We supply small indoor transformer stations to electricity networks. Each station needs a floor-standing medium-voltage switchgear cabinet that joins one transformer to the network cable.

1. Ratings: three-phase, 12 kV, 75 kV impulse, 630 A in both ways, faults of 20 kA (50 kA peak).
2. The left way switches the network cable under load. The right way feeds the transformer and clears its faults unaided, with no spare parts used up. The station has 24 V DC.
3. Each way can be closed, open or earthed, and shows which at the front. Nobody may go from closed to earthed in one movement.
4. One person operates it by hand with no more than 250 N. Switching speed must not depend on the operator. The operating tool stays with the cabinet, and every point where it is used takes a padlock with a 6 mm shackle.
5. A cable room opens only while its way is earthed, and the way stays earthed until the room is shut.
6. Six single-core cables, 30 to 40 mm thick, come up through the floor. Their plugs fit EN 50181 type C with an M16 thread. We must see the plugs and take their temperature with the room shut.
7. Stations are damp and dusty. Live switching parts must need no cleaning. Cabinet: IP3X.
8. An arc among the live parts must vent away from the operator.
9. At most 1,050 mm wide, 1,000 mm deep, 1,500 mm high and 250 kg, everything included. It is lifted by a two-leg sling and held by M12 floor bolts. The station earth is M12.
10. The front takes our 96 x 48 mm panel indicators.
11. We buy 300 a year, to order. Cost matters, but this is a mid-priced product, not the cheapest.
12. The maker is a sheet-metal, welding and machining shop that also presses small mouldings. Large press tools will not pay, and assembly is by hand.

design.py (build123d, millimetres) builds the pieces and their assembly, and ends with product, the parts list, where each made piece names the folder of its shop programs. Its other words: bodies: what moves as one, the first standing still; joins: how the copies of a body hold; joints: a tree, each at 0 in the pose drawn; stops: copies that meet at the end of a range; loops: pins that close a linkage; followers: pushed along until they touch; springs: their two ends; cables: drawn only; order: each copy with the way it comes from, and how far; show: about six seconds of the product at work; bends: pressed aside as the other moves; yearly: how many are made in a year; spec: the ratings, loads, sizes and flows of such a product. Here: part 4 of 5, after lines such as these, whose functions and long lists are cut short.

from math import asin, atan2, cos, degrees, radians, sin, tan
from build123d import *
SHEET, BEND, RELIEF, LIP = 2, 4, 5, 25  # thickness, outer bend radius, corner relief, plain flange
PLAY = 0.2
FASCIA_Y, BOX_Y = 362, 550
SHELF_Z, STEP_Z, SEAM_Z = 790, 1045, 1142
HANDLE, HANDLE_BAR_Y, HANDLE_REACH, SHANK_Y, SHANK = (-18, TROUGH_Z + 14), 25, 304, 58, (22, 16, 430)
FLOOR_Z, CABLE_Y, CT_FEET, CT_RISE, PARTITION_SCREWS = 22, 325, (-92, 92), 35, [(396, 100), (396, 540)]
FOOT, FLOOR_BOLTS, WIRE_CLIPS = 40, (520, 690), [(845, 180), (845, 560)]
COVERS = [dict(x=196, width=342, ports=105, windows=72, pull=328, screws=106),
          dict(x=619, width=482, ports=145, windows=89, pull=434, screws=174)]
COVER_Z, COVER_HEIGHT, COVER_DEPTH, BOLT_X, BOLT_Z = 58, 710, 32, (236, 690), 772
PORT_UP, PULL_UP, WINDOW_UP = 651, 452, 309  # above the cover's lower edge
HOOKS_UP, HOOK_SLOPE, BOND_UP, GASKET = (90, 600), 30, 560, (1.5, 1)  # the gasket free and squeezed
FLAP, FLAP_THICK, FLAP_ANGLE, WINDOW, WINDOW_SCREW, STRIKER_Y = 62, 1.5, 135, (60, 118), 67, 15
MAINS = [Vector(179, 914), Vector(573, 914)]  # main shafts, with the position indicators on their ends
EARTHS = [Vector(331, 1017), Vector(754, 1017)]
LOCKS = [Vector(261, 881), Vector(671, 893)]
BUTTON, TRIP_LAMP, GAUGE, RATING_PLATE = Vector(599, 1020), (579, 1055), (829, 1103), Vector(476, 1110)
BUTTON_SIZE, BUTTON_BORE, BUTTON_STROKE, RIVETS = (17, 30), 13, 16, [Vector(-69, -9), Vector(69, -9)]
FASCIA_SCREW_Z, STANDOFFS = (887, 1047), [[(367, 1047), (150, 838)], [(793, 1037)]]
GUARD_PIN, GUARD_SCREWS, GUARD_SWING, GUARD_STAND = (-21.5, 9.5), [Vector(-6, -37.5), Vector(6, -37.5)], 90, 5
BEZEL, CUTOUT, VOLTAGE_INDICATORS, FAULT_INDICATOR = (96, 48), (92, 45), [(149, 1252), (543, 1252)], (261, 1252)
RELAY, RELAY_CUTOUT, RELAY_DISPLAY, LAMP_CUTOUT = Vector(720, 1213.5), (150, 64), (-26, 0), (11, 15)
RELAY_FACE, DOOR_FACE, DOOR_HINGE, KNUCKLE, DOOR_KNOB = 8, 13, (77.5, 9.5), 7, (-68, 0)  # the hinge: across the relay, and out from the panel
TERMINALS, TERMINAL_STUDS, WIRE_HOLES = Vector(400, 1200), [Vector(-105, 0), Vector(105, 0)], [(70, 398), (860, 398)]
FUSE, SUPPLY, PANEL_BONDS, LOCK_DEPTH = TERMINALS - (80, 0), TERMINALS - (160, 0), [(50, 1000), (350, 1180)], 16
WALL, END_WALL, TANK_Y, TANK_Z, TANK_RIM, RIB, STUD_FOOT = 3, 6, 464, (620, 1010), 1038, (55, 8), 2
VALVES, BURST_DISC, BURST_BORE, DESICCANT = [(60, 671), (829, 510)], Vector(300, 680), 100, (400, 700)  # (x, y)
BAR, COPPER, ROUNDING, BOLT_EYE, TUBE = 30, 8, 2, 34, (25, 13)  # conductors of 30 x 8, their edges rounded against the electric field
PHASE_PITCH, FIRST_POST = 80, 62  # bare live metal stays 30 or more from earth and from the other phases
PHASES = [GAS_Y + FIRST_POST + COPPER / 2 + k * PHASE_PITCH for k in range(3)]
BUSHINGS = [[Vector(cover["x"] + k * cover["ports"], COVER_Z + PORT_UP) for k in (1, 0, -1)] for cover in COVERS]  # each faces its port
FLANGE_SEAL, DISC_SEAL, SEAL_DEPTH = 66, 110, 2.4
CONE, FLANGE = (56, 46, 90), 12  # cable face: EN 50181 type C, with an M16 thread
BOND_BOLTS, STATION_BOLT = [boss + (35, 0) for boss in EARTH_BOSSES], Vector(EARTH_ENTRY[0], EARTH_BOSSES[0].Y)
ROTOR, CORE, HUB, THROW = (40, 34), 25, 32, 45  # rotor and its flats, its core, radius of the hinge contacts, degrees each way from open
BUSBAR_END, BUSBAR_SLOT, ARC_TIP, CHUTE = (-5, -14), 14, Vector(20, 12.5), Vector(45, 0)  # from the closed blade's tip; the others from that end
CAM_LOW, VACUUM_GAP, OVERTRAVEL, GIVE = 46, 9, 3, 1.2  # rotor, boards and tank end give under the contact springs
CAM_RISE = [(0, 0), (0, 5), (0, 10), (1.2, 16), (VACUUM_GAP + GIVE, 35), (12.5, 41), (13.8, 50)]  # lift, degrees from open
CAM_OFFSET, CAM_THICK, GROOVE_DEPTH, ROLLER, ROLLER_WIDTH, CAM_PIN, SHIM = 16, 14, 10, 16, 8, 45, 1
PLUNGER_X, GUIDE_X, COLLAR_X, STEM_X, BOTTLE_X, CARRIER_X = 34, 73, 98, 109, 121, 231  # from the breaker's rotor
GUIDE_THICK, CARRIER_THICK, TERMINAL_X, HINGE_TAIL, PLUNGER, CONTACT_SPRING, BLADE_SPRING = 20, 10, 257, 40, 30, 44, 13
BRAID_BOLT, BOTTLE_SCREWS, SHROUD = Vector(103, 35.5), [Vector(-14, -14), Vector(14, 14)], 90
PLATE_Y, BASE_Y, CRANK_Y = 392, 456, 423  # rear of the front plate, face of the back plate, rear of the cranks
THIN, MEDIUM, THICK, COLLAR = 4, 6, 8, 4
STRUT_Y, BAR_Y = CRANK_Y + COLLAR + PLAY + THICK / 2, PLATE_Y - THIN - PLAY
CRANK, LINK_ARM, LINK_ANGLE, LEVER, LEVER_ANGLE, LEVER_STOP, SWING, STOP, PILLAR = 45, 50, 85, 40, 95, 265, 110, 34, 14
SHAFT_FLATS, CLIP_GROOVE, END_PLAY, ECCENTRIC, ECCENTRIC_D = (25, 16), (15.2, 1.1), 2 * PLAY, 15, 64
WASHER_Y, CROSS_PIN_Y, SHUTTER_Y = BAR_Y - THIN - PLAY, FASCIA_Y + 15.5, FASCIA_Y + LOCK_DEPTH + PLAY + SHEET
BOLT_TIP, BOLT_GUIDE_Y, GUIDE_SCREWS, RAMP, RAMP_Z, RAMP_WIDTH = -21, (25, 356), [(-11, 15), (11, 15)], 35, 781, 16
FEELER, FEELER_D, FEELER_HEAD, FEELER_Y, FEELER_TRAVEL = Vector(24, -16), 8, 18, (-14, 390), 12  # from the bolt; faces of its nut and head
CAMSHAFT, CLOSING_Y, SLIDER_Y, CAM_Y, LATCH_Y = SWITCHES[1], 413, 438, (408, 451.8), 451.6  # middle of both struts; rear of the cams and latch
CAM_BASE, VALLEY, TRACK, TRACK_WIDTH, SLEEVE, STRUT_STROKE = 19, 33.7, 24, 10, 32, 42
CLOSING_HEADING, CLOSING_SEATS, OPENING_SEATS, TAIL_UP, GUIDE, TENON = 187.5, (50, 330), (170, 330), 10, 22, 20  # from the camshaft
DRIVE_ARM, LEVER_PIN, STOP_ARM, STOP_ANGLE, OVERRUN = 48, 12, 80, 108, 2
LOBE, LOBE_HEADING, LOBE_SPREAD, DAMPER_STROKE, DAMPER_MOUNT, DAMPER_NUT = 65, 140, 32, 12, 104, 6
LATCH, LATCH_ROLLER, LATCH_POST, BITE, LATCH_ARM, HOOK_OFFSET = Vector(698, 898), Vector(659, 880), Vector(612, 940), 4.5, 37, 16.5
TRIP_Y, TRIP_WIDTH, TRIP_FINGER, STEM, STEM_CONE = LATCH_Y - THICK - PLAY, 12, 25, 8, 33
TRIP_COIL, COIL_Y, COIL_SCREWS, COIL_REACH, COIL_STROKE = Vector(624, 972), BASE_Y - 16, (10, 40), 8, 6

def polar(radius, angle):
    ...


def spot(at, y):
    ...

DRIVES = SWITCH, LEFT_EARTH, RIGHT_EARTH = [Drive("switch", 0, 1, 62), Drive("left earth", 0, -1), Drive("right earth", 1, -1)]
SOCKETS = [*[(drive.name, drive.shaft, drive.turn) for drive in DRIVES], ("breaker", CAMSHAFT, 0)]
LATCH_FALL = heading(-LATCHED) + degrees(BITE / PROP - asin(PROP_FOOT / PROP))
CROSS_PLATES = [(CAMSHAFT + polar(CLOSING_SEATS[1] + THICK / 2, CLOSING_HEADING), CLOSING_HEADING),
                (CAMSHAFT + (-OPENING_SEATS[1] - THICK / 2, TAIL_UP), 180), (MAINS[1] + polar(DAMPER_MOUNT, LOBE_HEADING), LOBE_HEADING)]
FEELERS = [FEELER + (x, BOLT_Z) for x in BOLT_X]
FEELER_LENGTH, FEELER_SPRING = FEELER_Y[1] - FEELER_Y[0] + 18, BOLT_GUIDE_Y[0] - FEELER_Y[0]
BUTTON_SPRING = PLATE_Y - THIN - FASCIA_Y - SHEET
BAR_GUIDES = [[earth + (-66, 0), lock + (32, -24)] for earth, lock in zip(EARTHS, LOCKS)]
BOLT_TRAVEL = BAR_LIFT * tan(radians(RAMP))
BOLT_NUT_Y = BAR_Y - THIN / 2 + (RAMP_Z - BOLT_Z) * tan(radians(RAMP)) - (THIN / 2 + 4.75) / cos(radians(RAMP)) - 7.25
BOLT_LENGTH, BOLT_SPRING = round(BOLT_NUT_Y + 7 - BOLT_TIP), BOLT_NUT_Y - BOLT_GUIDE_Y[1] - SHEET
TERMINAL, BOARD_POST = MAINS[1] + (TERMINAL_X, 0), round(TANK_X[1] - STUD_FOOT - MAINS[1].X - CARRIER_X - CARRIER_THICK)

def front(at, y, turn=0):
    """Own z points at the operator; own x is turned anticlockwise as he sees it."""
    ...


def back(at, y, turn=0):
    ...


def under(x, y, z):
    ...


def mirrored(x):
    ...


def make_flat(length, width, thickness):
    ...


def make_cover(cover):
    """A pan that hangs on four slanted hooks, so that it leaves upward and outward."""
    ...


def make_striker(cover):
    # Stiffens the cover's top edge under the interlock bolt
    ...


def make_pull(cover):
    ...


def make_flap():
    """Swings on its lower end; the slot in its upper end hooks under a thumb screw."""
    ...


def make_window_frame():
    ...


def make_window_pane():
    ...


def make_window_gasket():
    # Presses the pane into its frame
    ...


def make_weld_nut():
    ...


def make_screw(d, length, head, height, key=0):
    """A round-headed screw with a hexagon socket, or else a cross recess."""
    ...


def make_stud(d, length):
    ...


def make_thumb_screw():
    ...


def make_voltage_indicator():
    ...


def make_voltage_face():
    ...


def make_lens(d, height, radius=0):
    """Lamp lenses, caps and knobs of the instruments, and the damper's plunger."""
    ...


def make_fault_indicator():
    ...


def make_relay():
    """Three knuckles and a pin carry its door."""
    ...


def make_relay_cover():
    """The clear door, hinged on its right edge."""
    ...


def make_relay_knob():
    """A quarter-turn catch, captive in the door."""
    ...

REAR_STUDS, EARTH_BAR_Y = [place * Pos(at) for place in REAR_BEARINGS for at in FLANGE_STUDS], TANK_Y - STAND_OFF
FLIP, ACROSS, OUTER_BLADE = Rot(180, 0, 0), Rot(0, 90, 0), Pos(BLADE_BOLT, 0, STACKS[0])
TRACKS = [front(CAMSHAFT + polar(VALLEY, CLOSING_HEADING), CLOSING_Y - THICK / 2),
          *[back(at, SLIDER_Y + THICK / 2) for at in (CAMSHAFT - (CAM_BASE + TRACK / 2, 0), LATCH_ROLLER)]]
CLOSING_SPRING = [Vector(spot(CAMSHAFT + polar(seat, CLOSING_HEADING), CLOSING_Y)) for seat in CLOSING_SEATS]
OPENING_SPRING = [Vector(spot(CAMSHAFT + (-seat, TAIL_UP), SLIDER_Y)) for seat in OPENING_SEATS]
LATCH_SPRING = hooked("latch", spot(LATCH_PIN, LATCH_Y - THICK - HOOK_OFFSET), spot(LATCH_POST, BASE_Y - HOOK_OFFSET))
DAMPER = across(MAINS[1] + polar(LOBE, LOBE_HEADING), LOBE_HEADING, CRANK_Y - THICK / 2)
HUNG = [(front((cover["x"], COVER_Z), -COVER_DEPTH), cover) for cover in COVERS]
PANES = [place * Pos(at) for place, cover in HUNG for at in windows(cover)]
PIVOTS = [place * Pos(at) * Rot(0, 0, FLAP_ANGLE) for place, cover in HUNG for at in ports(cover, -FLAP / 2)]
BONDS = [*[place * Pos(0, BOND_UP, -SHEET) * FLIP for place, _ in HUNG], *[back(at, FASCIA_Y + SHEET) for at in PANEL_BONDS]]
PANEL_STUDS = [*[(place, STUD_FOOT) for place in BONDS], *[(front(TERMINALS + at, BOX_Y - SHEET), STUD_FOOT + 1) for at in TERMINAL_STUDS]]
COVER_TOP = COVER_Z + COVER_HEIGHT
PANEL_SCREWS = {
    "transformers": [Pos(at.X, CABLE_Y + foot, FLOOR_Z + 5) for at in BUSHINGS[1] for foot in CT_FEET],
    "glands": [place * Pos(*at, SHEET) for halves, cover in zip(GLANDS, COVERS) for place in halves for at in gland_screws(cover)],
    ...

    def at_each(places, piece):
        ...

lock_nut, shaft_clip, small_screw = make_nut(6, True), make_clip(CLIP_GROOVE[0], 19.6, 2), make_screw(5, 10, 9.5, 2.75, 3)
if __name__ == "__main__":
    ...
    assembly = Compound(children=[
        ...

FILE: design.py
        *at_each([front(at, FASCIA_Y) for at in VOLTAGE_INDICATORS], make_voltage_indicator()),  # Voltage indicator
        *at_each([front(at, FASCIA_Y - 6) for at in VOLTAGE_INDICATORS], make_voltage_face()),  # Voltage face
        *at_each([front((x + k * 27, z + 6), FASCIA_Y - 7) for x, z in VOLTAGE_INDICATORS for k in (-1, 0, 1)], make_lens(22, 5)),  # Voltage lens
        front(FAULT_INDICATOR, FASCIA_Y) * make_fault_indicator(),  # Fault indicator-1
        front(FAULT_INDICATOR, FASCIA_Y) * Pos(-30, 6, 7) * make_lens(20, 2),  # Fault indicator cap-1

        front(RELAY, FASCIA_Y) * make_relay(),  # Relay-1
        front(RELAY, FASCIA_Y) * Pos(*RELAY_DISPLAY, RELAY_FACE - 1) * make_flat(55, 30, 1),  # Relay display-1
        front(RELAY, FASCIA_Y) * make_relay_cover(),  # Relay cover-1
        front(RELAY + DOOR_KNOB, FASCIA_Y) * make_relay_knob(),  # Relay knob-1

        HUNG[0][0] * make_cover(COVERS[0]),  # Left cover-1
        HUNG[1][0] * make_cover(COVERS[1]),  # Right cover-1
        HUNG[0][0] * Pos(0, PULL_UP) * make_pull(COVERS[0]),  # Left pull-1
        HUNG[1][0] * Pos(0, PULL_UP) * make_pull(COVERS[1]),  # Right pull-1
        under(COVERS[0]["x"], STRIKER_Y - COVER_DEPTH, COVER_TOP - SHEET) * make_striker(COVERS[0]),  # Left striker-1
        under(COVERS[1]["x"], STRIKER_Y - COVER_DEPTH, COVER_TOP - SHEET) * make_striker(COVERS[1]),  # Right striker-1
        *at_each(PANES, make_window_gasket()),  # Window gasket
        *at_each([place * Pos(0, 0, GASKET[1]) for place in PANES], make_window_pane()),  # Window pane
        *at_each(PANES, make_window_frame()),  # Window frame
        *at_each([place * Pos(0, way * WINDOW_SCREW, 2.5) for place in PANES for way in (-1, 1)], make_screw(2.2, 6.5, 4.2, 1.8)),  # Window screw
        *at_each(PIVOTS, make_flap()),  # Flap
        *at_each([place * Pos(0, 0, FLAP_THICK + PLAY) for place in PIVOTS], make_screw(6, 12, 12, 4.6)),  # Pivot screw
        *at_each([place * FLIP * Pos(0, 0, SHEET) for place in PIVOTS], lock_nut),  # Lock nut
        *at_each([place * Pos(FLAP, 0, FLAP_THICK) for place in PIVOTS], make_thumb_screw()),  # Thumb screw
        *at_each([place * Pos(FLAP, 0, -SHEET) * FLIP for place in PIVOTS], make_weld_nut()),  # Weld nut
        *at_each([place for place, _ in PANEL_STUDS], make_stud(6, 12)),  # Stud M6
        *at_each([place * Pos(0, 0, grip) for place, grip in PANEL_STUDS] + [back(at, PLATE_Y) for way in STANDOFFS for at in way], lock_nut),  # Lock nut
    ])


def names(text):
    """'Rib-1, Nut-2..4' as a list of copies; a name without a number is the only copy."""
    copies = []
    for item in text.split(", "):
        piece, _, numbers = item.partition("-")
        first, _, last = (numbers or "1").partition("..")
        copies += [f"{piece}-{n}" for n in range(int(first), int(last or first) + 1)]
    return copies


def nth(piece, count, index):
    """The set of that many copies, counted from 0."""
    return f"{piece}-{count * index + 1}..{count * index + count}"


def screws(key):
    counts = [len(places) for places in PANEL_SCREWS.values()]
    before = sum(counts[:list(PANEL_SCREWS).index(key)])
    return f"Panel screw-{before + 1}..{before + len(PANEL_SCREWS[key])}"


def put(way, travel, *steps):
    return [{"put": [step] if step[0] == "@" else names(step), "from": way, "travel": travel} for step in steps]


def steer(copies, *path):
    return [{"put": [copies] if copies[0] == "@" else names(copies), "path": path}]


def build(base, *steps, then=(), path=()):
    """Builds a group aside on its first copy, then brings it in, straight or along a path."""
    return [{"group": base, "steps": [{"put": names(base)}, *sum(steps, [])]}, *(put(*then, "@" + base) if then else steer("@" + base, *path))]


def join(how, copies, hosts):
    """Shares the copies out evenly among their hosts."""
    copies, hosts = names(copies), names(hosts)
    return [[copy, hosts[k * len(hosts) // len(copies)], how] for k, copy in enumerate(copies)]


def joint(name, kind, at, axis=(0, 1, 0), on="cabinet", **more):
    return {"name": name, "type": kind, "on": on, "moves": name, "at": at, "axis": axis, **more}


def spring(copy, first, second, ends):
    return {"copy": copy, "from": [first, ends[0]], "to": [second, ends[1]]}


def thread(male, d, pitch, start, end):
    return {"male": male, "d": d, "pitch": pitch, "from": [0, 0, start], "to": [0, 0, end]}


def unit(name, finish, material, grams, *threads):
    return {"bought": name, "finish": finish, "material": material, "grams": grams, "threads": list(threads)}


def wire(*points, finish="black rubber", on="cabinet"):
    return {"d": 2.5, "finish": finish, "through": [*[[on, *point] for point in points[:-1]], ["cabinet", *points[-1]]]}


def bundle(core, *places):
    """One wire's way up through the places that a loom passes."""
    return [(polar(4.5, 40 * core) + place, TOP) for place in places]


def riser(way, core):
    """Through a shelf's grommet into the instrument box."""
    x, y = WIRE_HOLES[way]
    return bundle(core, (x, y, SHELF_Z - 8), (x - 12, y + 20, SEAM_Z))


def terminal(number, side=-1):
    """Into a terminal from below (-1) or above (1)."""
    return (TERMINALS.X + 60 - 6 * number, BOX_Y - 30, TERMINALS.Y + 22 * side), (0, 0, -side)


FRONT, BACK, LEFT, RIGHT, TOP, BELOW = (0, -1, 0), (0, 1, 0), (-1, 0, 0), (1, 0, 0), (0, 0, 1), (0, 0, -1)
OUT_OF_TANK = (0, 300, 0)
WHITE, ZINC, BLACK, STAINLESS = "#e9e8e3 paint", "zinc steel", "blackened steel", "stainless steel"
BROWN, GREEN = "#7a3a22 plastic", "#7fae2b plastic"
MADE = {
    ("steel DC01", WHITE): "Left side, Right side, Partition, Base rail, Left shelf, Right shelf, Fascia, Instrument panel, Box end, "
                           "Box back, Lid, Trough, Left cover, Right cover, Left pull, Right pull, Left shelf strip, Right shelf strip",
    ("structural steel S355", WHITE): "Lifting lug",
    ("galvanised steel DX51D", ZINC): "Bulkhead, Rear rail, Cable rail, Gland plate, Wide gland plate, Bolt guide, Left striker, Right striker, "
                                      "Left shutter, Right shutter",
    ("steel DC01", "copper"): "Splitter plate",
    ("stainless steel 304", STAINLESS): "Tank shell, Tank end, Tank back, Rib, Front rib, Wall rib, Seal housing, Valve boss, Flap, Rating plate",
    ("aluminium 6061-T6", "aluminium"): "Rear bearing",
    ("copper", "copper"): "Earth boss, Earth bar, Left earth strap, Right earth strap, Earth post, Earth tube, Phase tube, Blade spacer, "
                          "Braid lug, Front breaker bar, Middle breaker bar, Rear breaker bar",
    ("copper", "silver"): "Blade, Busbar, Earth contact, Hinge contact, Front switch bar, Middle switch bar, Rear switch bar",
    ("bakelite", BROWN): "Rotor, Cam, Guide board, Carrier board, Splitter comb",
    ("phenolic laminate", BROWN): "Rotor core, Board pillar, Switch end tube, Switch mid tube, Breaker end tube, Breaker mid tube",
    ("brass C360", "brass"): "Plunger",
    ("structural steel S355", ZINC): "Left back plate, Right back plate, Left front plate, Right front plate, Spacer, Spring guide, "
                                     "Spring seat, Damper mount, Handle head, Handle shank",
    ("wear steel 450 HB", BLACK): "Switch crank, Crank, Main lever, Breaker lever, Switch link, Left earth link, Breaker link, Right earth link, "
                                  "Spring cam, Closing cam, Closing strut, Latch, Trip lever, Eccentric, Left interlock bar, Right interlock bar",
    ("alloy steel 42CrMo4", ZINC): "Operating shaft, Camshaft, Crank pin, Lever pin, Roller pin, Latch spindle, Pillar, Stop pillar, "
                                   "Handle socket",  # quenched and tempered bar
    ("alloy steel 42CrMo4", "chrome"): "Main shaft, Handle bar",
    ("steel C45", ZINC): "Trunnion, Cam sleeve, Drive stem, Cover bolt, Feeler, Feeler head",
    ("steel C45", BLACK): "Roller",
    ("free-cutting steel 11SMnPb30", ZINC): "Spring post, Guide pin, Button stem",
    ("spring steel", BLACK): "Drive spring, Earthing spring, Closing spring, Opening spring, Latch spring, Contact spring, Blade spring, "
                             "Button spring, Bolt spring, Feeler spring",
    ("TPU", "#c8862a plastic"): "Buffer",
    ("PA6-GF30", "black plastic"): "Guard foot, Guard cap, Cable clamp",
    ("PA6", "black plastic"): "Indicator",
    ("foam", "black rubber"): "Window gasket",
    ("acetal (POM)", "#c0282e plastic"): "Button",
    ("PC", "clear"): "Window frame",
    ("PC", "#101216 tinted plastic"): "Window pane"}
PLANNED = {"Drive stem": {"threads": [thread(True, 10, 1.5, STEM_X - PLUNGER_X - 1, STEM_X - PLUNGER_X + 12)]},
           "Feeler": {"threads": [thread(True, FEELER_D, 1.25, *ends) for ends in ((0, 12), (FEELER_LENGTH - 12, FEELER_LENGTH))]}}
STANDARD = {
    "Nut M8": "ISO7040 M8", "Nut M10": "ISO7040 M10", "Nut M12": "ISO4032 M12", "Lock nut": "ISO7040 M6", "Dome nut": "DIN1587 M6",
    **{f"Washer M{d}": f"ISO7089 M{d}" for d in (6, 8, 10, 16)}, "Pin clip": "DIN6799 8", "Feeler nut": "DIN1587 M8",
    "Earth bolt": "ISO4017 M12x20", "Station bolt": "ISO4017 M12x30", "Bond bolt": "ISO4017 M8x25", "Coil screw": "ISO10642 M5x12",
    "Blade bolt": "ISO4017 M6x40", "Front phase bolt": "ISO4017 M12x30", "Middle phase bolt": "ISO4017 M12x110",
    "Rear phase bolt": "ISO4017 M12x200", "Terminal bolt": "ISO4017 M10x20", "Braid bolt": "ISO4017 M8x25",
    "Interrupter screw": "ISO4017 M5x20", "Pillar screw": "ISO4017 M8x16", "Clamp bolt": "ISO4017 M8x100", "Lug bolt": "ISO4017 M10x35",
    "Side screw": "ISO7380 M8x20", "Screw M5": "ISO7380 M5x10", "Pivot screw": "ISO7045 M6x12", "Set screw": "ISO4026 M10x10",
    "Guide screw": "TAPPING 4.8x9.5", "Guard screw": "TAPPING 2.9x9.5", "Window screw": "TAPPING 2.2x6.5", "Rivet": "RIVET 3x2.5",
    "Flange seal": f"ORING {FLANGE_SEAL}x3", "Disc seal": f"ORING {DISC_SEAL}x3", "Shaft seal": "ORING 20x2.5"}  # EPDM
BOTTLE, LOCK = "vacuum interrupter 12 kV 630 A 20 kA", "quarter-turn cam lock M19x16"
COIL, METER = "push solenoid 24 V DC 300 W short-time, 120 N over 6 mm, with return spring", "SF6 pressure gauge 63 mm, 0 to 0.1 MPa, clip-in"
DETECTOR, FINDER = "capacitive voltage indicator 96 x 48", "cable fault indicator 96 x 48, 24 V DC 1 W"
PROTECTION = "overcurrent relay, 24 V DC 5 W, with pulsed trip output"
BUSHING = "screened epoxy bushing EN 50181 type C, 12 kV 630 A, with 18 pF voltage tap"
NEEDLES, DASHPOT = "needle track roller STO 8, 8x24x10", "adjustable shock absorber M20x1.5, 12.5 mm stroke, 40 J, with side-load adaptor"
UNITS = {
    **{name: unit(f"flanged weld stud M{d}x{length}", STAINLESS, "stainless steel 304", d * length // 12, thread(True, d, pitch, STUD_FOOT, STUD_FOOT + length))
       for name, d, pitch, length in (("Stud M6", 6, 1, 12), ("Stud M8", 8, 1.25, 20), ("Stud M10", 10, 1.5, 15), ("Stud M12", 12, 1.75, 20))},
    **{f"{name} insulator": unit(f"epoxy stand-off insulator 12 kV, M10, {height} high", BROWN, "bakelite", 90,
                                 thread(False, 10, 1.5, 0, 18), thread(True, 10, 1.5, height, height + stud))
       for name, height, stud in (("Wall", FIRST_POST - STUD_FOOT, 22), ("Phase", PHASE_PITCH - COPPER, 22), ("Board", BOARD_POST, 30))},
    **{f"{name} pin": unit(f"hardened dowel pin ISO 8734 {size}", "steel", "bearing steel 100Cr6", grams)
       for name, size, grams in (("Cam", f"8x{CAM_PIN}", 18), ("Cross", "6x20", 4), ("Trip", "6x12", 3))},

    **{f"{name} bush": unit(f"wrapped steel bush ISO 3547 {size}, PTFE-lined", "steel", "steel", 4) for name, size in (("Front", "25x28x4"), ("Rear", "16x18x7"))},

    "Track roller": unit(NEEDLES, "steel", "bearing steel 100Cr6", 21),
    "Roller race": unit(NEEDLES, "steel", "bearing steel 100Cr6", 5),
    "Damper": unit(DASHPOT, BLACK, "steel", 190, thread(True, 20, 1.5, 10, 110)),
    "Damper plunger": unit(DASHPOT, "steel", "bearing steel 100Cr6", 40),
    "Damper nut": unit("lock nut M20x1.5", BLACK, "steel", 10, thread(False, 20, 1.5, 0, DAMPER_NUT)),
    "Bushing": unit(BUSHING, BROWN, "bakelite", 650),
    "Conductor": unit(BUSHING, "copper", "copper", 1000, thread(False, 12, 1.75, -FIRST_POST - WALL, 32 - FIRST_POST - WALL),
                      thread(False, 16, 2, FLANGE + CONE[2] + 12.5, FLANGE + CONE[2] - 19.5)),
    **{f"Spring washer M{d}": unit(f"conical spring washer DIN 6796 {d}", BLACK, "spring steel", grams) for d, grams in ((10, 6), (12, 12))},
    "Board bolt": unit("insulating hexagon screw M10x40, glass-filled", "black plastic", "PA6-GF30", 6, thread(True, 10, 1.5, 0, -40)),
    "Guard pin": unit("grooved pin ISO 8740 3x35", STAINLESS, "stainless steel 304", 2),
    "Shaft clip": unit("circlip DIN 471 16x1", BLACK, "spring steel", 1) | {"flexible": True},
    "Shim": unit("shim DIN 988 10x16x1", "steel", "steel", 1),
    "Weld nut": unit("hexagon weld nut DIN 929 M5", WHITE, "steel", 2, thread(False, 5, 0.8, 0, 4)),
    "Panel screw": unit("serrated hexagon washer head tapping screw ST6.3x13", ZINC, "steel", 6, thread(True, 6.3, -1.8, 0, -13)),
    "Fascia screw": unit("serrated hexagon flange screw M6x12", ZINC, "steel", 6, thread(True, 6, 1, 0, -12)),
    "Thumb screw": unit("thumb screw M5x8", STAINLESS, "stainless steel 304", 10, thread(True, 5, 0.8, 0, -8)),
    "Standoff": unit("hexagon standoff M6x24", ZINC, "steel", 14, thread(True, 6, 1, 0, -12), thread(False, 6, 1, 24, 11)),
    "Wave washer": unit("light wave spring washer 3.2 x 7, 1.2 high when free, 30 N/mm", STAINLESS, "spring steel", 0.1),
    "Panel nut": unit("panel nut M19x1", ZINC, "steel", 7, thread(False, 19, 1, 0, 4)),
    "Ball knob": unit("ball knob 35 mm with steel insert M10", "black plastic", "bakelite", 35, thread(False, 10, 1.5, 15, -6)),
    "Gas valve": unit("self-closing SF6 valve M12 with bonded seal", "brass", "brass", 50, thread(True, 12, 1.75, 0, -12)),
    "Bursting disc": unit("flanged bursting disc DN100, 0.1 MPa", STAINLESS, "stainless steel 304", 950),
    "Arcing tip": unit("copper-tungsten contact tip 18 x 8 x 5", "steel", "copper", 7),
    "Blade tip": unit("copper-tungsten contact tip 30 x 12 x 5", "steel", "copper", 12),
    "Desiccant": unit("molecular sieve pack 250 g", "aluminium", "aluminium", 290),
    "Interrupter": unit(BOTTLE, "white ceramic", "ceramic", 800, {"male": False, "d": 10, "pitch": 1.5, "from": [-4, 0, TERMINAL_X - BOTTLE_X], "to": [-14, 0, TERMINAL_X - BOTTLE_X]},
                        *[{"male": False, "d": 5, "pitch": 0.8, "from": at + (0, 0, CARRIER_X - BOTTLE_X), "to": at + (0, 0, CARRIER_X - BOTTLE_X - 12)} for at in BOTTLE_SCREWS]),
    "Moving contact": unit(BOTTLE, "copper", "copper", 130, thread(False, 10, 1.5, 0, 16)),
    "Current transformer": unit("ring current transformer 600/1 A, 5P20", "black plastic", "bakelite", 900),
    "Trip coil": unit(COIL, ZINC, "steel", 380, *[{"male": False, "d": 5, "pitch": 0.8, "from": [16, 0, -x], "to": [8, 0, -x]} for x in COIL_SCREWS]),
    "Coil plunger": unit(COIL, ZINC, "steel", 75),
    "Terminal strip": unit("terminal strip, 17 through and 3 earth terminals on 35 mm rail", "grey plastic", "PA6 V0", 250),
    "Fuse holder": unit("rail fuse holder with 10 x 38 fuse, 6 A gG", "grey plastic", "PA6 V0", 60),
    "Supply socket": unit("panel power socket, 2 poles, 24 V DC 10 A, M19", "chrome", "zinc", 15, thread(True, 19, 1, 0, -10)),
    "Lock": unit(LOCK, "chrome", "zinc", 35, thread(True, 19, 1, 0, -LOCK_DEPTH)),
    "Lock plug": unit(LOCK, "chrome", "zinc", 20, thread(False, 5, 0.8, FASCIA_Y - SHUTTER_Y, FASCIA_Y - SHUTTER_Y + 12)),
    "Side grommet": unit("oval blind grommet 42 x 26", "black rubber", "rubber EPDM", 5),
    "Cable grommet": unit("diaphragm grommet 60, for cables of 25 to 45", "black rubber", "rubber EPDM", 14),
    "Wire grommet": unit("grommet 20 x 14", "black rubber", "rubber EPDM", 2),
    "Wire clip": unit("self-adhesive cable clip 28 x 28", "white plastic", "PA6", 4),
    "Blanking plug": unit("blind grommet 20", "black rubber", "rubber EPDM", 3),
    "Trip lamp": unit("snap-in signal lamp, red LED 24 V 0.3 W", "#c8404c plastic", "PC", 6),
    "Gauge": unit(METER, STAINLESS, "stainless steel 304", 150),
    "Gauge dial": unit(METER, "white paint", "aluminium", 5),
    "Gauge hand": unit(METER, "black paint", "aluminium", 1),
    "Voltage indicator": unit(DETECTOR, "white plastic", "ABS V0", 120),
    "Voltage face": unit(DETECTOR, "#30323c plastic", "PC", 5),
    "Voltage lens": unit(DETECTOR, "#c8c8c8 plastic", "PC", 2),
    "Fault indicator": unit(FINDER, "black plastic", "ABS V0", 150),
    "Fault indicator cap": unit(FINDER, "chrome", "zinc", 4),
    "Relay": unit(PROTECTION, "#d8dadc plastic", "PC-ABS V0", 900),
    "Relay display": unit(PROTECTION, "#5c8462 plastic", "glass", 5),
    "Relay cover": unit(PROTECTION, "clear", "PC", 35),
    "Relay knob": unit(PROTECTION, "chrome", "brass", 4)}

WAYS, PHASE_NAMES, HAND_TORQUE = ["Left", "Right"], ["Front", "Middle", "Rear"], 250 * HANDLE_REACH
CRANKS, STRUT_SPRINGS = names("Switch crank, Crank-1..2"), names("Drive spring, Earthing spring-1..2")
CRANK_STOPS, LEVERS = names("Buffer-1..2, Buffer-5"), names("Main lever, Breaker lever")

# The breaker closes in one turn of its camshaft and stands on the latch. The button or the coil lifts the latch,
# and the opening spring drives the link and the rotor back, wherever the camshaft and the handle are. All pivots and cams are greased.
bodies = {"cabinet": [], "breaker": names("Camshaft, Spring cam, Closing cam, Cam sleeve, Cross pin-4, Washer M16-4..5"),
          "closing strut": names("Closing strut, Roller pin-1, Roller race-1, Closing spring"),
          "breaker link": names("Breaker link, Roller pin-2..4, Roller race-2..3, Opening spring"),
          "button": names("Button, Button stem"), "trip coil": names("Coil plunger"), "trip lever": names("Trip lever, Trip pin"),
          "latch": names("Latch, Spring post-1"), "damper": names("Damper plunger")}
joints = [joint("breaker", "hinge", spot(CAMSHAFT, CRANK_Y), after={"breaker guard": GUARD_SWING}),
          joint("closing strut", "slide", CLOSING_SPRING[1], spot(polar(1, CLOSING_HEADING), 0), range=[0, STRUT_STROKE]),
          joint("breaker link", "slide", OPENING_SPRING[1], LEFT, range=[0, STRUT_STROKE]),
          joint("button", "slide", spot(BUTTON, PLATE_Y), range=[0, BUTTON_STROKE]),
          joint("trip coil", "slide", spot(TRIP_COIL, COIL_Y), RIGHT, range=[0, COIL_STROKE]),
          joint("trip lever", "hinge", spot(LATCH, TRIP_Y), range=[0, 5]),
          joint("latch", "hinge", spot(LATCH, LATCH_Y), range=[-LATCH_FALL, 1]),
          joint("damper", "slide", DAMPER.position, spot(-polar(1, LOBE_HEADING), 0), range=[0, DAMPER_STROKE])]
for k, (name, on) in enumerate((("spring roller", "closing strut"), ("closing roller", "breaker link"), ("latch roller", "breaker link"))):
    bodies[name] = [f"Track roller-{k + 1}"]
    joints += [joint(name, "hinge", (TRACKS[k] * Pos(0, 0, TRACK_WIDTH / 2)).position, on=on)]
followers = [{"joint": "breaker link", "between": names("Track roller-2, Closing cam"), "pushed": True},
             *[{"joint": name, "between": names(copies), "toward": -1} for name, copies in (
                 ("closing strut", "Track roller-1, Spring cam"), ("trip lever", "Trip lever, Button stem, Coil plunger"), ("latch", "Latch, Track roller-3, Trip pin"))]]
springs = [spring("Closing spring-1", "closing strut", "cabinet", CLOSING_SPRING), spring("Opening spring-1", "breaker link", "cabinet", OPENING_SPRING),
           spring("Latch spring-1", "latch", "cabinet", LATCH_SPRING),
           spring("Button spring-1", "cabinet", "button", [spot(BUTTON, PLATE_Y - THIN - run) for run in (0, BUTTON_SPRING)])]
bends = list(zip(CRANK_STOPS + names("Buffer-3..4"), CRANKS + LEVERS))
loops, stops, cables = [], [], []

# The handle winds a drive to dead centre and its spring throws it on; the interlock lets only one drive of a way leave open.
for k, drive in enumerate(DRIVES):
    name, n = drive.name, k + 1
    bodies[name] = names(f"{CRANKS[k]}, Operating shaft-{n}, Cross pin-{n}, Shaft clip-{n}, Washer M16-{n}, Spacer-{n}, "
                         f"{nth('Crank pin', 2, n)}, {nth('Pin clip', 2, n)}")
    bodies |= {f"{name} link": names(f"{name.capitalize()} link"), f"{name} trunnion": [f"Trunnion-{n}"], f"{name} strut": [f"Spring guide-{n}", STRUT_SPRINGS[k]]}
    joints += [joint(name, "hinge", spot(drive.shaft, CRANK_Y), range=[0, SWING], after={f"{name} guard": GUARD_SWING}),
               joint(f"{name} link", "hinge", spot(drive.link_pin, drive.link_y - THIN / 2), on=name),
               joint(f"{name} trunnion", "hinge", spot(drive.anchor, STRUT_Y)),
               joint(f"{name} strut", "slide", spot(drive.anchor, STRUT_Y), spot(drive.strut.normalized(), 0), f"{name} trunnion")]
    loops += [{"between": [f"{name} strut", name], "at": spot(drive.spring_pin, STRUT_Y), "axis": BACK},
              {"between": [f"{name} link", f"{WAYS[drive.way].lower()} rotor"], "type": "slot", "axis": BACK,
               "at": spot(MAINS[drive.way], drive.link_y - THIN / 2), "along": spot(drive.link.normalized(), 0)}]
    stops += [{"joint": name, "at": end, "between": [CRANKS[k], CRANK_STOPS[k]]} for end in (0, SWING)]
    springs += [spring(STRUT_SPRINGS[k], f"{name} strut", f"{name} trunnion", drive.seats)]
for k, (name, shaft, _) in enumerate(SOCKETS):
    bodies[f"{name} guard"] = [f"Guard cap-{k + 1}"]
    joints += [joint(f"{name} guard", "hinge", spot(shaft + (0, GUARD_PIN[0]), FASCIA_Y - GUARD_PIN[1]), RIGHT, range=[0, GUARD_SWING],
                     holds_by=names(f"Wave washer-{2 * k + 2}, Guard cap-{k + 1}"))]
bodies |= {"relay door": names("Relay cover"), "relay knob": names("Relay knob")}
joints += [joint("relay door", "hinge", spot(RELAY + (DOOR_HINGE[0], 0), FASCIA_Y - DOOR_HINGE[1]), TOP, range=[0, 180], after={"relay knob": 90}, holds_by="hand"),
           joint("relay knob", "hinge", spot(RELAY + DOOR_KNOB, FASCIA_Y - DOOR_FACE), FRONT, "relay door", range=[0, 90], holds_by=names("Relay knob, Relay cover"))]

# A cover is free only at earthed, and the earth cannot be opened until the cover is back and has pushed its feeler in
for k, side in enumerate(WAYS):
    way, n, bolt = side.lower(), k + 1, (BOLT_X[k], BOLT_Z)
    blades = ", ".join(nth(piece, 3, k) for piece in ("Blade spacer", "Blade bolt", "Blade spring", "Washer M6", "Lock nut"))
    fittings = ", ".join(nth(*row, k) for row in (("Window gasket", 2), ("Window pane", 2), ("Window frame", 2), ("Window screw", 4),
                                                  ("Pivot screw", 3), ("Thumb screw", 3), ("Weld nut", 3), ("Stud M6", 1)))
    bodies[f"{way} earth"] += [f"Eccentric-{n}"]
    bodies[f"{way} rotor"] = names(f"Main shaft-{n}, Rotor-{n}, Rotor core-{n}, {LEVERS[k]}, Crank pin-{n}, Pin clip-{n}, Shaft clip-{n + 3}, "
                                   f"Indicator-{n}, {nth('Shaft seal', 2, k)}, {nth('Blade', 6, k)}, {nth('Blade tip', 6, k)}, {blades}")
    bodies[f"{way} cover"] = names(f"{side} cover, {side} pull, {side} striker, {screws(side + ' cover')}, {fittings}, "
                                   f"{nth('Lock nut', 3, k + 2)}, Lock nut-{n + 12}")
    bodies |= {f"{way} interlock": names(f"{side} interlock bar"), f"{way} bolt": names(f"Cover bolt-{n}, Dome nut-{n}"),
               f"{way} lock": names(f"Lock plug-{n}, {side} shutter, Screw M5-{n + 12}"), f"{way} feeler": names(f"Feeler-{n}, Feeler nut-{n}, Feeler head-{n}")}
    joints += [joint(f"{way} rotor", "hinge", spot(MAINS[k], TANK_Y), range=[-THROW, THROW + OVERRUN * k]),
               joint(f"{way} interlock", "slide", spot(BAR_GUIDES[k][0], BAR_Y - THIN / 2), TOP),
               joint(f"{way} bolt", "slide", spot(bolt, BOLT_GUIDE_Y[1]), range=[0, BOLT_TRAVEL + PLAY]),
               joint(f"{way} feeler", "slide", spot(FEELERS[k], BOLT_GUIDE_Y[0]), FRONT, range=[0, FEELER_TRAVEL]),
               joint(f"{way} lock", "hinge", spot(LOCKS[k], FASCIA_Y), range=[0, 90], holds_by=names(f"Lock-{n}, Lock plug-{n}")),
               joint(f"{way} cover", "slide", (COVERS[k]["x"], 0, COVER_Z + HOOKS_UP[1]), (0, -sin(radians(HOOK_SLOPE)), cos(radians(HOOK_SLOPE))),
                     range=[0, 700], comes_out=True, after={f"{way} earth": SWING}, holds_by="hand")]
    loops += [{"between": [f"{way} interlock", f"{way} earth"], "type": "slot", "axis": BACK, "along": RIGHT,
               "at": spot(EARTHS[k] + polar(ECCENTRIC, 180 + SWING / 2), BAR_Y - THIN / 2)}]
    followers += [*[{"joint": f"{way} rotor", "pushed": True, "between": names(copies)}
                    for copies in (["Crank pin-1, Switch link, Left earth link"], ["Lever pin, Breaker link", "Crank pin-2, Right earth link"])[k]],
                  {"joint": f"{way} bolt", "between": names(f"Dome nut-{n}, {side} interlock bar"), "toward": 1},
                  {"joint": f"{way} feeler", "between": names(f"Feeler nut-{n}, {side} cover"), "toward": 1}]
    springs += [spring(f"Bolt spring-{n}", "cabinet", f"{way} bolt", [spot(bolt, BOLT_NUT_Y - BOLT_SPRING), spot(bolt, BOLT_NUT_Y)]),
                spring(f"Feeler spring-{n}", "cabinet", f"{way} feeler", [spot(FEELERS[k], BOLT_GUIDE_Y[0]), spot(FEELERS[k], FEELER_Y[0])])]
followers += [{"joint": "damper", "between": names("Damper plunger, Breaker lever"), "toward": 1}]
bodies["left rotor"] += names("Switch end tube-1..2, Switch mid tube-1..2")
bodies["right rotor"] += names("Breaker end tube-1..2, Breaker mid tube-1..2, Cam-1..6, Lever pin")

for k, pivot in enumerate(PIVOTS):
    bodies[f"flap {k + 1}"] = [f"Flap-{k + 1}"]
    joints += [joint(f"flap {k + 1}", "hinge", pivot.position, FRONT, f"{WAYS[k // 3].lower()} cover", range=[0, 227 if k < 2 else 347],
                     holds_by=names(f"Thumb screw-{k + 1}, Flap-{k + 1}"))]

for k, y in enumerate(PHASES):
    n, collar = k + 1, Vector(spot(MAINS[1] + (COLLAR_X, 0), y))
    bodies |= {f"plunger {n}": names(f"Plunger-{n}, Cam pin-{n}, Roller-{n}, Roller-{n + 3}"),  # pin and rollers turn in it
               f"contact {n}": names(f"Moving contact-{n}, Drive stem-{n}, Shim-{n}, Braid lug-{n}, Contact spring-{n}")}
    joints += [joint(f"plunger {n}", "slide", spot(MAINS[1] + (GUIDE_X, 0), y), RIGHT, range=[0, CAM_RISE[-1][0]]),
               joint(f"contact {n}", "slide", spot(MAINS[1] + (BOTTLE_X, 0), y), RIGHT, range=[0, VACUUM_GAP])]
    # The closed grooves of two cams drive the plunger both ways; gas pressure and the spring press the contact shut
    followers += [{"joint": f"plunger {n}", "between": names(f"Roller-{n}, Cam-{n}"), "toward": -1, "runs_on": VACUUM_GAP + OVERTRAVEL + GIVE},
                  {"joint": f"contact {n}", "between": names(f"Drive stem-{n}, Cam pin-{n}"), "toward": 1}]
    springs += [spring(f"Contact spring-{n}", f"contact {n}", f"plunger {n}", [collar, collar - (CONTACT_SPRING, 0, 0)])]
    cables += [{"d": 11, "finish": "copper", "through": [["cabinet", collar + (6, way * 4, 28), (0, 0.8 * way, -0.6)],
                                                         ["cabinet", collar + (10, way * 19, 8), BELOW],
                                                         [f"contact {n}", collar + (9, way * 13, -20), (0, -way, 0)]]} for way in (-1, 1)]

# Terminals: 0-5 current transformers (1, 3 and 5 earthed), 6-7 trip coil, 8-9 lamp, 10-11 fused 24 V, 12-13 fault sensors, 17-19 earth.
# The station's 24 V battery, the fault sensors and the network cables are connected on site
for core in range(6):
    x = BUSHINGS[1][core // 2].X + (-3, 3)[core % 2]
    cables += [wire(((x, CABLE_Y + 51, FLOOR_Z + CT_RISE + 20), BACK), ((800, 445 - 3 * core, FLOOR_Z + CT_RISE + 20), RIGHT),
                    *bundle(core, *[spot(at, TANK_Y - 12) for at in WIRE_CLIPS]), *riser(1, core),
                    *[((x, 500 + 3 * core, SEAM_Z + 15), LEFT) for x in (810, 500)], terminal(core))]
cables += [wire((terminal(number)[0], BELOW), terminal(17), finish=GREEN) for number in (1, 3, 5)]
cables += [wire(((RELAY.X - 66 + 11 * core, FASCIA_Y + 110, RELAY.Y + 20), BACK), ((520, BOX_Y - 30, 1245 + 3 * core), LEFT), terminal(number, 1))
           for core, number in enumerate((*range(12), 17))]
cables += [wire((spot(Vector(FAULT_INDICATOR) + (6 - 4 * core, 0), FASCIA_Y + 60), BACK), terminal(10 + core, 1)) for core in range(4)]
cables += [wire((spot(SUPPLY + (0, 4), BOX_Y - 10), FRONT), (spot(FUSE + (-35, 55), BOX_Y - 22), RIGHT), (spot(FUSE + (0, 39), BOX_Y - 22), BELOW)),
           wire((spot(FUSE - (0, 39), BOX_Y - 22), BELOW), terminal(10)),
           wire((spot(SUPPLY - (0, 4), BOX_Y - 10), FRONT), ((300, 522, 1146), RIGHT), terminal(11))]
for core, off in enumerate((-2, 2)):
    cables += [wire((spot(TRIP_COIL + (-60, -8 - off), 446), LEFT), *[((510 + off, 446, z), TOP) for z in (1010, 1110)], terminal(6 + core)),
               wire((spot(Vector(TRIP_LAMP) + (off, 7), FASCIA_Y + 15), TOP), ((560 + off, FASCIA_Y + 20, 1125), TOP), terminal(8 + core))]

for way, ((x, z), outward, inward) in enumerate(zip(VOLTAGE_INDICATORS, (LEFT, RIGHT), (RIGHT, LEFT))):
    below, above = (WIRE_HOLES[way][0] + run * inward[0] for run in (20, 45))
    cables += [wire((spot(at + (0, 53), TANK_Y - FLANGE / 2), TOP), ((at.X + 25 * outward[0], 446 - 3 * k, 770), outward), ((below, 426 - 3 * k, 766), outward), *riser(way, 6 + k),
                    ((above, 450 + 3 * k, 1270), inward), ((x + 27 - 27 * k, FASCIA_Y + 60, z), FRONT))
               for k, at in enumerate(BUSHINGS[way])]
    cables += [wire(((x, FASCIA_Y + 60, z - 15), BACK), terminal(19 - way, 1), finish=GREEN)]
    # A cover's earth lead hangs slack, and is unbolted before the cover is carried away
    cables += [wire((BONDS[way].position + (0, 2, -8), (0, 0.6, -0.8)), ((mirrored(70)[way], 120, 190), BACK),
                    (spot(BOND_BOLTS[way] - (0, 8), EARTH_BAR_Y - MEDIUM - 1), TOP), finish=GREEN, on=f"{WAYS[way].lower()} cover")]
cables += [wire((spot(BOND_BOLTS[0] - (0, 9), EARTH_BAR_Y + 1), BELOW), ((200, 440, 605), LEFT), ((30, 410, 700), TOP), *riser(0, 0), ((300, 518, 1150), RIGHT), terminal(19), finish=GREEN),
           wire((BONDS[2].position + (0, 2, 8), TOP), ((50, 385, 1130), TOP), ((300, 514, 1150), RIGHT), terminal(18), finish=GREEN),
           wire((BONDS[3].position + (0, 2, -8), BELOW), terminal(17), finish=GREEN)]
cables += [wire((spot(GAUGE, FASCIA_Y + 40), BACK), *[((GAUGE[0], y, 1122), BACK) for y in (430, 470)], ((*VALVES[1], TANK_Z[1] + 44), BELOW), finish="copper")]


def blade_pair(hinge, k, *path):
    """Two blades clasp their hinge contact."""
    n = k + 1
    return build(hinge, put(BACK, 20, f"Blade-{2 * n}", f"Blade tip-{2 * n}"), put(BACK, 50, f"Blade bolt-{n}"),
                 put(FRONT, 45, f"Blade spacer-{n}", f"Blade-{2 * k + 1}", f"Blade tip-{2 * k + 1}", f"Blade spring-{n}", f"Washer M6-{n}", f"Lock nut-{n}"), path=path)


def bolt_bar(way, k):
    return put(BACK, 300, f"Spring washer M12-{2 * k + way + 1}", f"{PHASE_NAMES[k]} phase bolt-{way + 1}")


def phase(k):
    """One phase goes into the tank through its open back."""
    n = k + 1
    posts = ["Wall insulator-1..2, Earth post-1..2, Switch end tube-1", "Phase insulator-1..2, Earth tube-1..2, Phase tube-1..2, Switch mid tube-1",
             "Phase insulator-3..4, Earth tube-3..4, Phase tube-3, Switch mid tube-2"][k]
    return [*put(BACK, 300, posts), *steer(nth("Earth contact", 2, k), (0, 0, -20), OUT_OF_TANK),
            *build(f"Busbar-{n}", put(TOP, 10, f"Arcing tip-{n}"), put(BACK, 30, f"Splitter comb-{2 * n - 1}", nth("Screw M5", 2, 2 * k)),
                   put(FRONT, 45, nth("Splitter plate", 4, k), f"Splitter comb-{2 * n}", nth("Screw M5", 2, 2 * k + 1)), path=[(-BUSBAR_SLOT, 0, 0), OUT_OF_TANK]),
            *blade_pair(f"{PHASE_NAMES[k]} switch bar", k, OUT_OF_TANK), *bolt_bar(0, k)]


def strut(k):
    """A crank on its shaft, with its spring strut."""
    n, line = k + 1, spot(DRIVES[k].strut.normalized(), 0)
    return build(CRANKS[k], put(FRONT, 50, f"Crank pin-{2 * n + 1}, Operating shaft-{n}"), put(BACK, 20, f"Crank pin-{2 * n + 2}", f"Spring guide-{n}"),
                 put(BACK, 40, f"Shaft clip-{n}"), put(LEFT, 14, f"Pin clip-{2 * n + 2}"), put(line, 220, STRUT_SPRINGS[k], f"Trunnion-{n}"), then=(FRONT, 110))


def cam_strut(k, name, kind, side, *rollers, pins=()):
    """A forked strut with its rollers, spring and seat."""
    return build(name, *[put(side, 25, f"Track roller-{n}, Roller race-{n}", f"Roller pin-{n}") for n in rollers], put(side, 25, *pins),
                 put(spot(polar(1, CROSS_PLATES[k][1]), 0), 310, f"{kind} spring", f"Spring seat-{k + 1}"), then=(BACK, 70))


def mechanism(k, frame, works, plate):
    side, n = WAYS[k], k + 1
    return [*build(f"{side} back plate", put(FRONT, 70, f"{nth('Pillar', 4, k)}, Stop pillar-{n}", ("Buffer-1..3", "Buffer-4..5")[k]), frame, then=(FRONT, 110)),
            *put(FRONT, 80, nth("Nut M8", 4, k)), *works, *put(FRONT, 55, f"Shaft clip-{n + 3}"), *strut(n),
            *put(FRONT, 60, *["Switch link", "Spacer-1"] * (1 - k), f"Spacer-{n + 1}", f"{side} earth link"),
            *put(LEFT, 14, ("Pin clip-1, Pin clip-3, Pin clip-5", "Pin clip-2, Pin clip-7")[k]),
            *build(f"{side} front plate", put(BACK, 25, f"Feeler head-{n}"), plate, then=(FRONT, 60)),
            *put(FRONT, 40, nth("Washer M8", 4, k + 5), nth("Pillar screw", 4, k)),
            *put(FRONT, 40, f"{side} interlock bar", f"Eccentric-{n}, {nth('Guide pin', 2, k)}, Indicator-{n}", nth("Washer M16", 2, k)),
            *put(RIGHT, 25, f"Cross pin-{3 * k + 1}"), *put(spot(polar(1, DRIVES[n].turn), 0), 25, f"Cross pin-{n + 1}")]


def flank(k):
    out, inward, nut = (LEFT, RIGHT)[k], Vector((RIGHT, LEFT)[k]), 38 + 7 * k
    return [*put(out, 70, f"{WAYS[k]} side", nth("Side screw", 7, k), nth("Side grommet", 2, k)), *put(inward, 18, *names(f"Nut M8-{nut}..{nut + 2}")),
            *steer(f"Nut M8-{nut + 3}..{nut + 5}", inward * 60, (0, 0, 40), (0, -480, 0)), *steer(f"Nut M8-{nut + 6}", inward * 60, (0, 0, 40), (0, 80, 0))]


def lug(n, out, inward):
    return put(out, 40, f"Spacer-{n + 4}", f"Lifting lug-{n}", f"Washer M10-{n}", f"Lug bolt-{n}") + put(inward, 25, f"Nut M10-{n + 2}")


def shelf(k):
    n = k + 1
    return build(f"{WAYS[k]} shelf", put(FRONT, 20, f"{WAYS[k]} shelf strip"), put(BELOW, 30, nth("Bolt guide", 2, k)), put(TOP, 15, nth("Guide screw", 4, k)),
                 put(BACK, 40, f"Bolt spring-{n}", f"Dome nut-{n}"), then=(FRONT, 480)) + put(FRONT, 440, f"Feeler-{n}", f"Feeler spring-{n}", f"Feeler nut-{n}")


def cover(k):
    side = WAYS[k]
    return build(f"{side} cover", put(BACK, 40, nth("Weld nut", 3, k), f"Stud M6-{k + 1}"), put(FRONT, 20, f"{side} pull", *[nth(*row, k) for row in (
        ("Window gasket", 2), ("Window pane", 2), ("Window frame", 2), ("Window screw", 4), ("Flap", 3), ("Pivot screw", 3), ("Thumb screw", 3))]),
        put(BACK, 40, nth("Lock nut", 3, k + 2), f"Lock nut-{k + 13}, {side} striker"), put(TOP, 20, screws(f"{side} cover")),
        then=((0, -sin(radians(HOOK_SLOPE)), cos(radians(HOOK_SLOPE))), 60))


order = [
    {"put": ["Tank shell-1"]}, *put(FRONT, 60, "Front rib, Seal housing-1..2, Earth boss-1..2", "Stud M8-1..8, Stud M8-14..37"),
    *put(TOP, 20, "Rib-1, Valve boss-1..2, Stud M8-13"), *put(BELOW, 20, "Rib-2, Stud M8-9..12"),
    *put(BACK, 300, "Wall rib-1..3, Stud M10-1..2, Stud M12-1..2"),
    *put(LEFT, 20, "Tank end-1"), *build("Tank end-2", put(LEFT, 20, "Stud M10-3..6"), then=(RIGHT, 30)),
    *put(BACK, 300, "Left earth strap, Right earth strap", "Spring washer M12-9..10", "Earth bolt-1..2"),
    *put(FRONT, 90, "Flange seal-1..6", *[f"Bushing-{n}, Conductor-{n}" for n in range(1, 7)], "Nut M8-14..37"),
    *[step for k in (0, 1) for step in build(f"Main shaft-{k + 1}", put(FRONT, 100, nth("Shaft seal", 2, k)), then=(BACK, 400))],
    *build("Front breaker bar", put(BACK, 20, "Phase insulator-5"), put(FRONT, 30, "Spring washer M10-4", "Terminal bolt-4"), then=(BACK, 300)),
    *bolt_bar(1, 0), *put(BACK, 300, "Phase tube-4..5", "Middle breaker bar"), *bolt_bar(1, 1),
    *put(BACK, 300, "Phase tube-6, Phase insulator-6", "Rear breaker bar", "Nut M10-5"), *bolt_bar(1, 2), *put(LEFT, 80, "Board insulator-1..4"),
    *build("Carrier board", put(LEFT, 140, "Interrupter-1..3, Moving contact-1..3"), put(RIGHT, 30, "Interrupter screw-1..6"),
           put(LEFT, 70, "Braid lug-1..3", "Shim-1..3", "Drive stem-1..3", "Contact spring-1..3", "Plunger-1..3"), then=(LEFT, 40)),
    *steer("Spring washer M10-1..3", (28, 0, 0), OUT_OF_TANK), *steer("Terminal bolt-1..3", (0, 24, 0), (0, 0, 26), OUT_OF_TANK),
    *put(LEFT, 70, "Board pillar-1..4", "Guide board", "Board bolt-1..4"), *put(BACK, 40, "Cam pin-1", "Cam pin-2", "Cam pin-3"),
    *steer("Roller-1..3", (0, -12, 0), (-40, 0, 0), OUT_OF_TANK), *steer("Roller-4..6", (0, 12, 0), (-40, 0, 0), OUT_OF_TANK),
    *steer("Cam-1..3", (0, -9, 0), (-115, 0, 0), OUT_OF_TANK), *steer("Cam-4..6", (0, 9, 0), (-115, 0, 0), OUT_OF_TANK),
    *[step for k in range(3) for step in blade_pair(f"Hinge contact-{k + 1}", k + 3, (-155, 0, 0), OUT_OF_TANK)],
    *steer("Braid bolt-1..3", (0, -25.2, 0), (22, 0, 0), (0, 20, 0), (0, 0, 42), OUT_OF_TANK),
    *steer("Nut M8-54..56", (0, 17.5, 0), (22, 0, 0), (0, -20, 0), (0, 0, 42), OUT_OF_TANK),
    *steer("Breaker end tube-1, Breaker mid tube-1..2", (-58, 0, 0), OUT_OF_TANK),
    *phase(0), *phase(1), *phase(2),
    *put(BACK, 300, "Spring washer M12-7..8", "Nut M10-1..2, Rear phase bolt-3..4", "Switch end tube-2, Breaker end tube-2"),
    *[step for n in (1, 2) for step in build(f"Rotor core-{n}", put(BACK, 300, f"Rotor-{n}"), then=(BACK, 300))],
    *put(TOP, 35, "Desiccant", "Nut M8-13"), *build("Tank back", put(BACK, 20, "Rib-3..4, Stud M8-38..45"), then=(BACK, 30)),
    *put(BACK, 40, "Flange seal-7..8", "Rear bearing-1..2", "Washer M8-1..8", "Nut M8-59..66"),
    *put(TOP, 20, "Gas valve-1..2"), *put(BELOW, 40, "Disc seal", "Bursting disc", "Nut M8-9..12"),
    *build("Earth bar", put(BACK, 35, "Station bolt, Bond bolt-1..2"), put(FRONT, 35, "Spring washer M12-13", "Nut M12, Nut M8-57..58"), then=(FRONT, 120)),
    *put(FRONT, 40, "Spring washer M12-11..12", "Earth bolt-3..4"),

    *mechanism(0, [], build("Main lever", put(FRONT, 10, "Crank pin-1"), then=(FRONT, 70)) + strut(0),
               put(FRONT, 15, "Standoff-1..2") + put(BACK, 15, "Lock nut-19..20")),
    *mechanism(1, put(FRONT, 25, "Spring post-2, Rear bush", "Trip coil, Coil plunger") + put(BACK, 15, "Coil screw-1..2"),
               [*build("Camshaft", put(BACK, 70, "Spring cam"), cam_strut(0, "Closing strut", "Closing", FRONT, 1), put(BACK, 60, "Cam sleeve"),
                       cam_strut(1, "Breaker link", "Opening", BACK, 2, 3, pins=["Roller pin-4"]), put(BACK, 25, "Closing cam", "Washer M16-5"), then=(FRONT, 110)),
                *put(FRONT, 80, "Spacer-4"), *build("Latch", put(FRONT, 10, "Spring post-1"), then=(FRONT, 80)),
                *build("Trip lever", put(BACK, 10, "Trip pin"), then=(FRONT, 80)), *put(FRONT, 80, "Latch spindle", "Latch spring", "Button stem"),
                *build("Breaker lever", put(FRONT, 10, "Crank pin-2"), put(BACK, 10, "Lever pin"), then=(FRONT, 90)),
                *build("Damper mount", put(spot(polar(1, LOBE_HEADING), 0), 80, "Damper, Damper plunger", "Damper nut-1"),
                       put(spot(-polar(1, LOBE_HEADING), 0), 45, "Damper nut-2"), then=(FRONT, 80))],
               put(BACK, 10, "Front bush") + put(FRONT, 15, "Standoff-3") + put(BACK, 15, "Lock nut-21")),
    *put(FRONT, 40, "Button spring"),

    *build("Bulkhead", put(TOP, 30, "Gland plate-1, Wide gland plate-1"), steer("Cable grommet-1..6", (0, -15, 0), (0, 0, 30)),
           steer("Gland plate-2, Wide gland plate-2", (0, -20, 0), (0, 0, 30)), put(FRONT, 10, "Wire clip-1..2"),
           put(TOP, 30, screws("glands"), "Wire grommet-3", "Current transformer-1..3", screws("transformers")), then=(FRONT, 60)),
    *build("Cable rail", put(FRONT, 110, "Cable clamp-1..6", "Cable clamp-7..12", "Washer M8-9..20", "Clamp bolt-1..12"), put(BACK, 40, "Nut M8-67..78"), then=(FRONT, 440)),
    *put(FRONT, 470, "Partition"), *put(FRONT, 30, screws("partition")), *flank(0)[:1], *put(RIGHT, 50, "Rear rail"), *flank(0)[1:], *flank(1),
    *put(FRONT, 30, "Base rail", screws("base rail")), *shelf(0), *shelf(1), *put(FRONT, 30, screws("shelf faces")), *put(TOP, 15, "Wire grommet-1..2"),
    *put(LEFT, 30, "Trough", "Side screw-15..16"), *put(RIGHT, 60, "Nut M8-52..53"),
    *put(TOP, 30, "Box end-1..2"), *put(BELOW, 20, screws("box ends")),
    *build("Box back", put(FRONT, 20, "Stud M6-5..6", "Terminal strip", "Lock nut-17..18, Fuse holder"), put(BACK, 15, "Supply socket"),
           put(FRONT, 15, "Panel nut-3"), then=(BACK, 40)), *put(BACK, 20, screws("box back")),
    *build("Instrument panel", put(BACK, 20, "Stud M6-4", "Lock nut-16"),
           put(FRONT, 120, "Voltage indicator-1..2, Voltage face-1..2, Voltage lens-1..6", "Fault indicator, Fault indicator cap",
               "Relay, Relay display, Relay cover, Relay knob"), then=(FRONT, 120)),
    *put(FRONT, 30, screws("instrument panel")), *put(TOP, 30, "Lid", screws("lid")), *lug(1, LEFT, RIGHT), *lug(2, RIGHT, LEFT),
    *build("Fascia", put(BACK, 20, "Stud M6-3", "Lock nut-15"),
           *[build(f"Guard foot-{n}", put(FRONT, 35, f"Guard cap-{n}", nth("Wave washer", 2, n - 1)), put(LEFT, 40, f"Guard pin-{n}"), then=(FRONT, 20)) for n in range(1, 5)],
           put(FRONT, 50, "Rating plate, Blanking plug-1..3, Trip lamp", "Rivet-1..2", "Gauge, Gauge dial, Gauge hand", "Lock-1..2, Lock plug-1..2"),
           put(BACK, 30, "Guard screw-1..8", "Panel nut-1..2", "Left shutter, Right shutter", "Screw M5-13..14"), then=(FRONT, 60)),
    *put(FRONT, 30, f"{screws('fascia')}, Fascia screw-1..3, Button"), *put(TOP, 30, screws("shelf tops")),
    *cover(0), *cover(1), *put(FRONT, 420, "Cover bolt-1..2"),
    *build("Handle shank", put(BACK, 20, "Handle socket"), put(FRONT, 20, "Handle head"), put(BELOW, 30, "Handle bar", "Ball knob"),
           put(FRONT, 15, "Set screw"), then=(TOP, 40))]

# Threads without a lock nut, spring washer or serration take thread locker, the thumb screws excepted
joins = [
    *join("weld", "Tank end-1..2, Tank back, Rib-1..2, Front rib, Wall rib-1..3, Seal housing-1..2, Valve boss-1..2", "Tank shell"),  # TIG
    *join("weld", "Tank end-1..2, Rib-3..4, Stud M8-38..45", "Tank back"), *join("weld", "Tank end-1..2", "Front rib"),
    *join("weld", "Stud M8-1..37, Stud M10-1..2, Stud M12-1..2", "Tank shell"), *join("weld", "Stud M10-3..6", "Tank end-2"),
    *join("weld", "Left pull, Weld nut-1..3, Right pull, Weld nut-4..6", "Left cover, Right cover"),  # resistance welds
    *join("weld", "Stud M6-1..6", "Left cover, Right cover, Fascia, Instrument panel, Box back, Box back"),
    *join("weld", "Left shelf strip, Right shelf strip", "Left shelf, Right shelf"),
    *join("weld", "Handle head, Handle socket", "Handle shank"), *join("rests", "Handle head, Handle socket", "Trough"),
    *join("solder", "Earth boss-1..2", "Tank shell"),  # silver-brazed
    *join("solder", "Arcing tip-1..3", "Busbar-1..3"), *join("solder", "Blade tip-1..12", "Blade-1..12"),  # silver-brazed before plating
    *join("overmould", "Rotor-1..2", "Rotor core-1..2"),
    *join("glue", "Buffer-1..5", "Pillar-1..2, Stop pillar-1..2, Pillar-6"), *join("glue", "Wire clip-1..2", "Bulkhead"),
    *join("press", "Roller-1..6", "Cam pin-1..3, Cam pin-1..3"), *join("press", "Cross pin-1..4", "Operating shaft-1..3, Camshaft"),
    *join("press", "Pillar-1..4, Stop pillar-1", "Left back plate"), *join("press", "Pillar-5..8, Stop pillar-2, Spring post-2, Rear bush", "Right back plate"),
    *join("press", "Guide pin-1..2", "Left front plate"), *join("press", "Guide pin-3..4, Front bush", "Right front plate"),
    *join("press", "Crank pin-1..2", ", ".join(LEVERS)), *join("press", "Crank pin-3..8", ", ".join(CRANKS)),
    *join("press", "Roller pin-1", "Closing strut"), *join("press", "Roller pin-2..4", "Breaker link"),
    *join("press", "Lever pin, Spring post-1, Trip pin, Button", "Breaker lever, Latch, Trip lever, Button stem"),
    *join("press", "Guard pin-1..4", "Guard foot-1..4"), *join("press", "Indicator-1..2", "Main shaft-1..2"),
    *join("snap", "Voltage indicator-1..2, Fault indicator, Relay", "Instrument panel"), *join("snap", "Trip lamp, Gauge, Blanking plug-1..3", "Fascia"),
    *join("snap", "Side grommet-1..4", "Left side, Right side"), *join("snap", "Wire grommet-1..3", "Left shelf, Right shelf, Bulkhead"),
    *join("snap", "Fuse holder", "Terminal strip")]
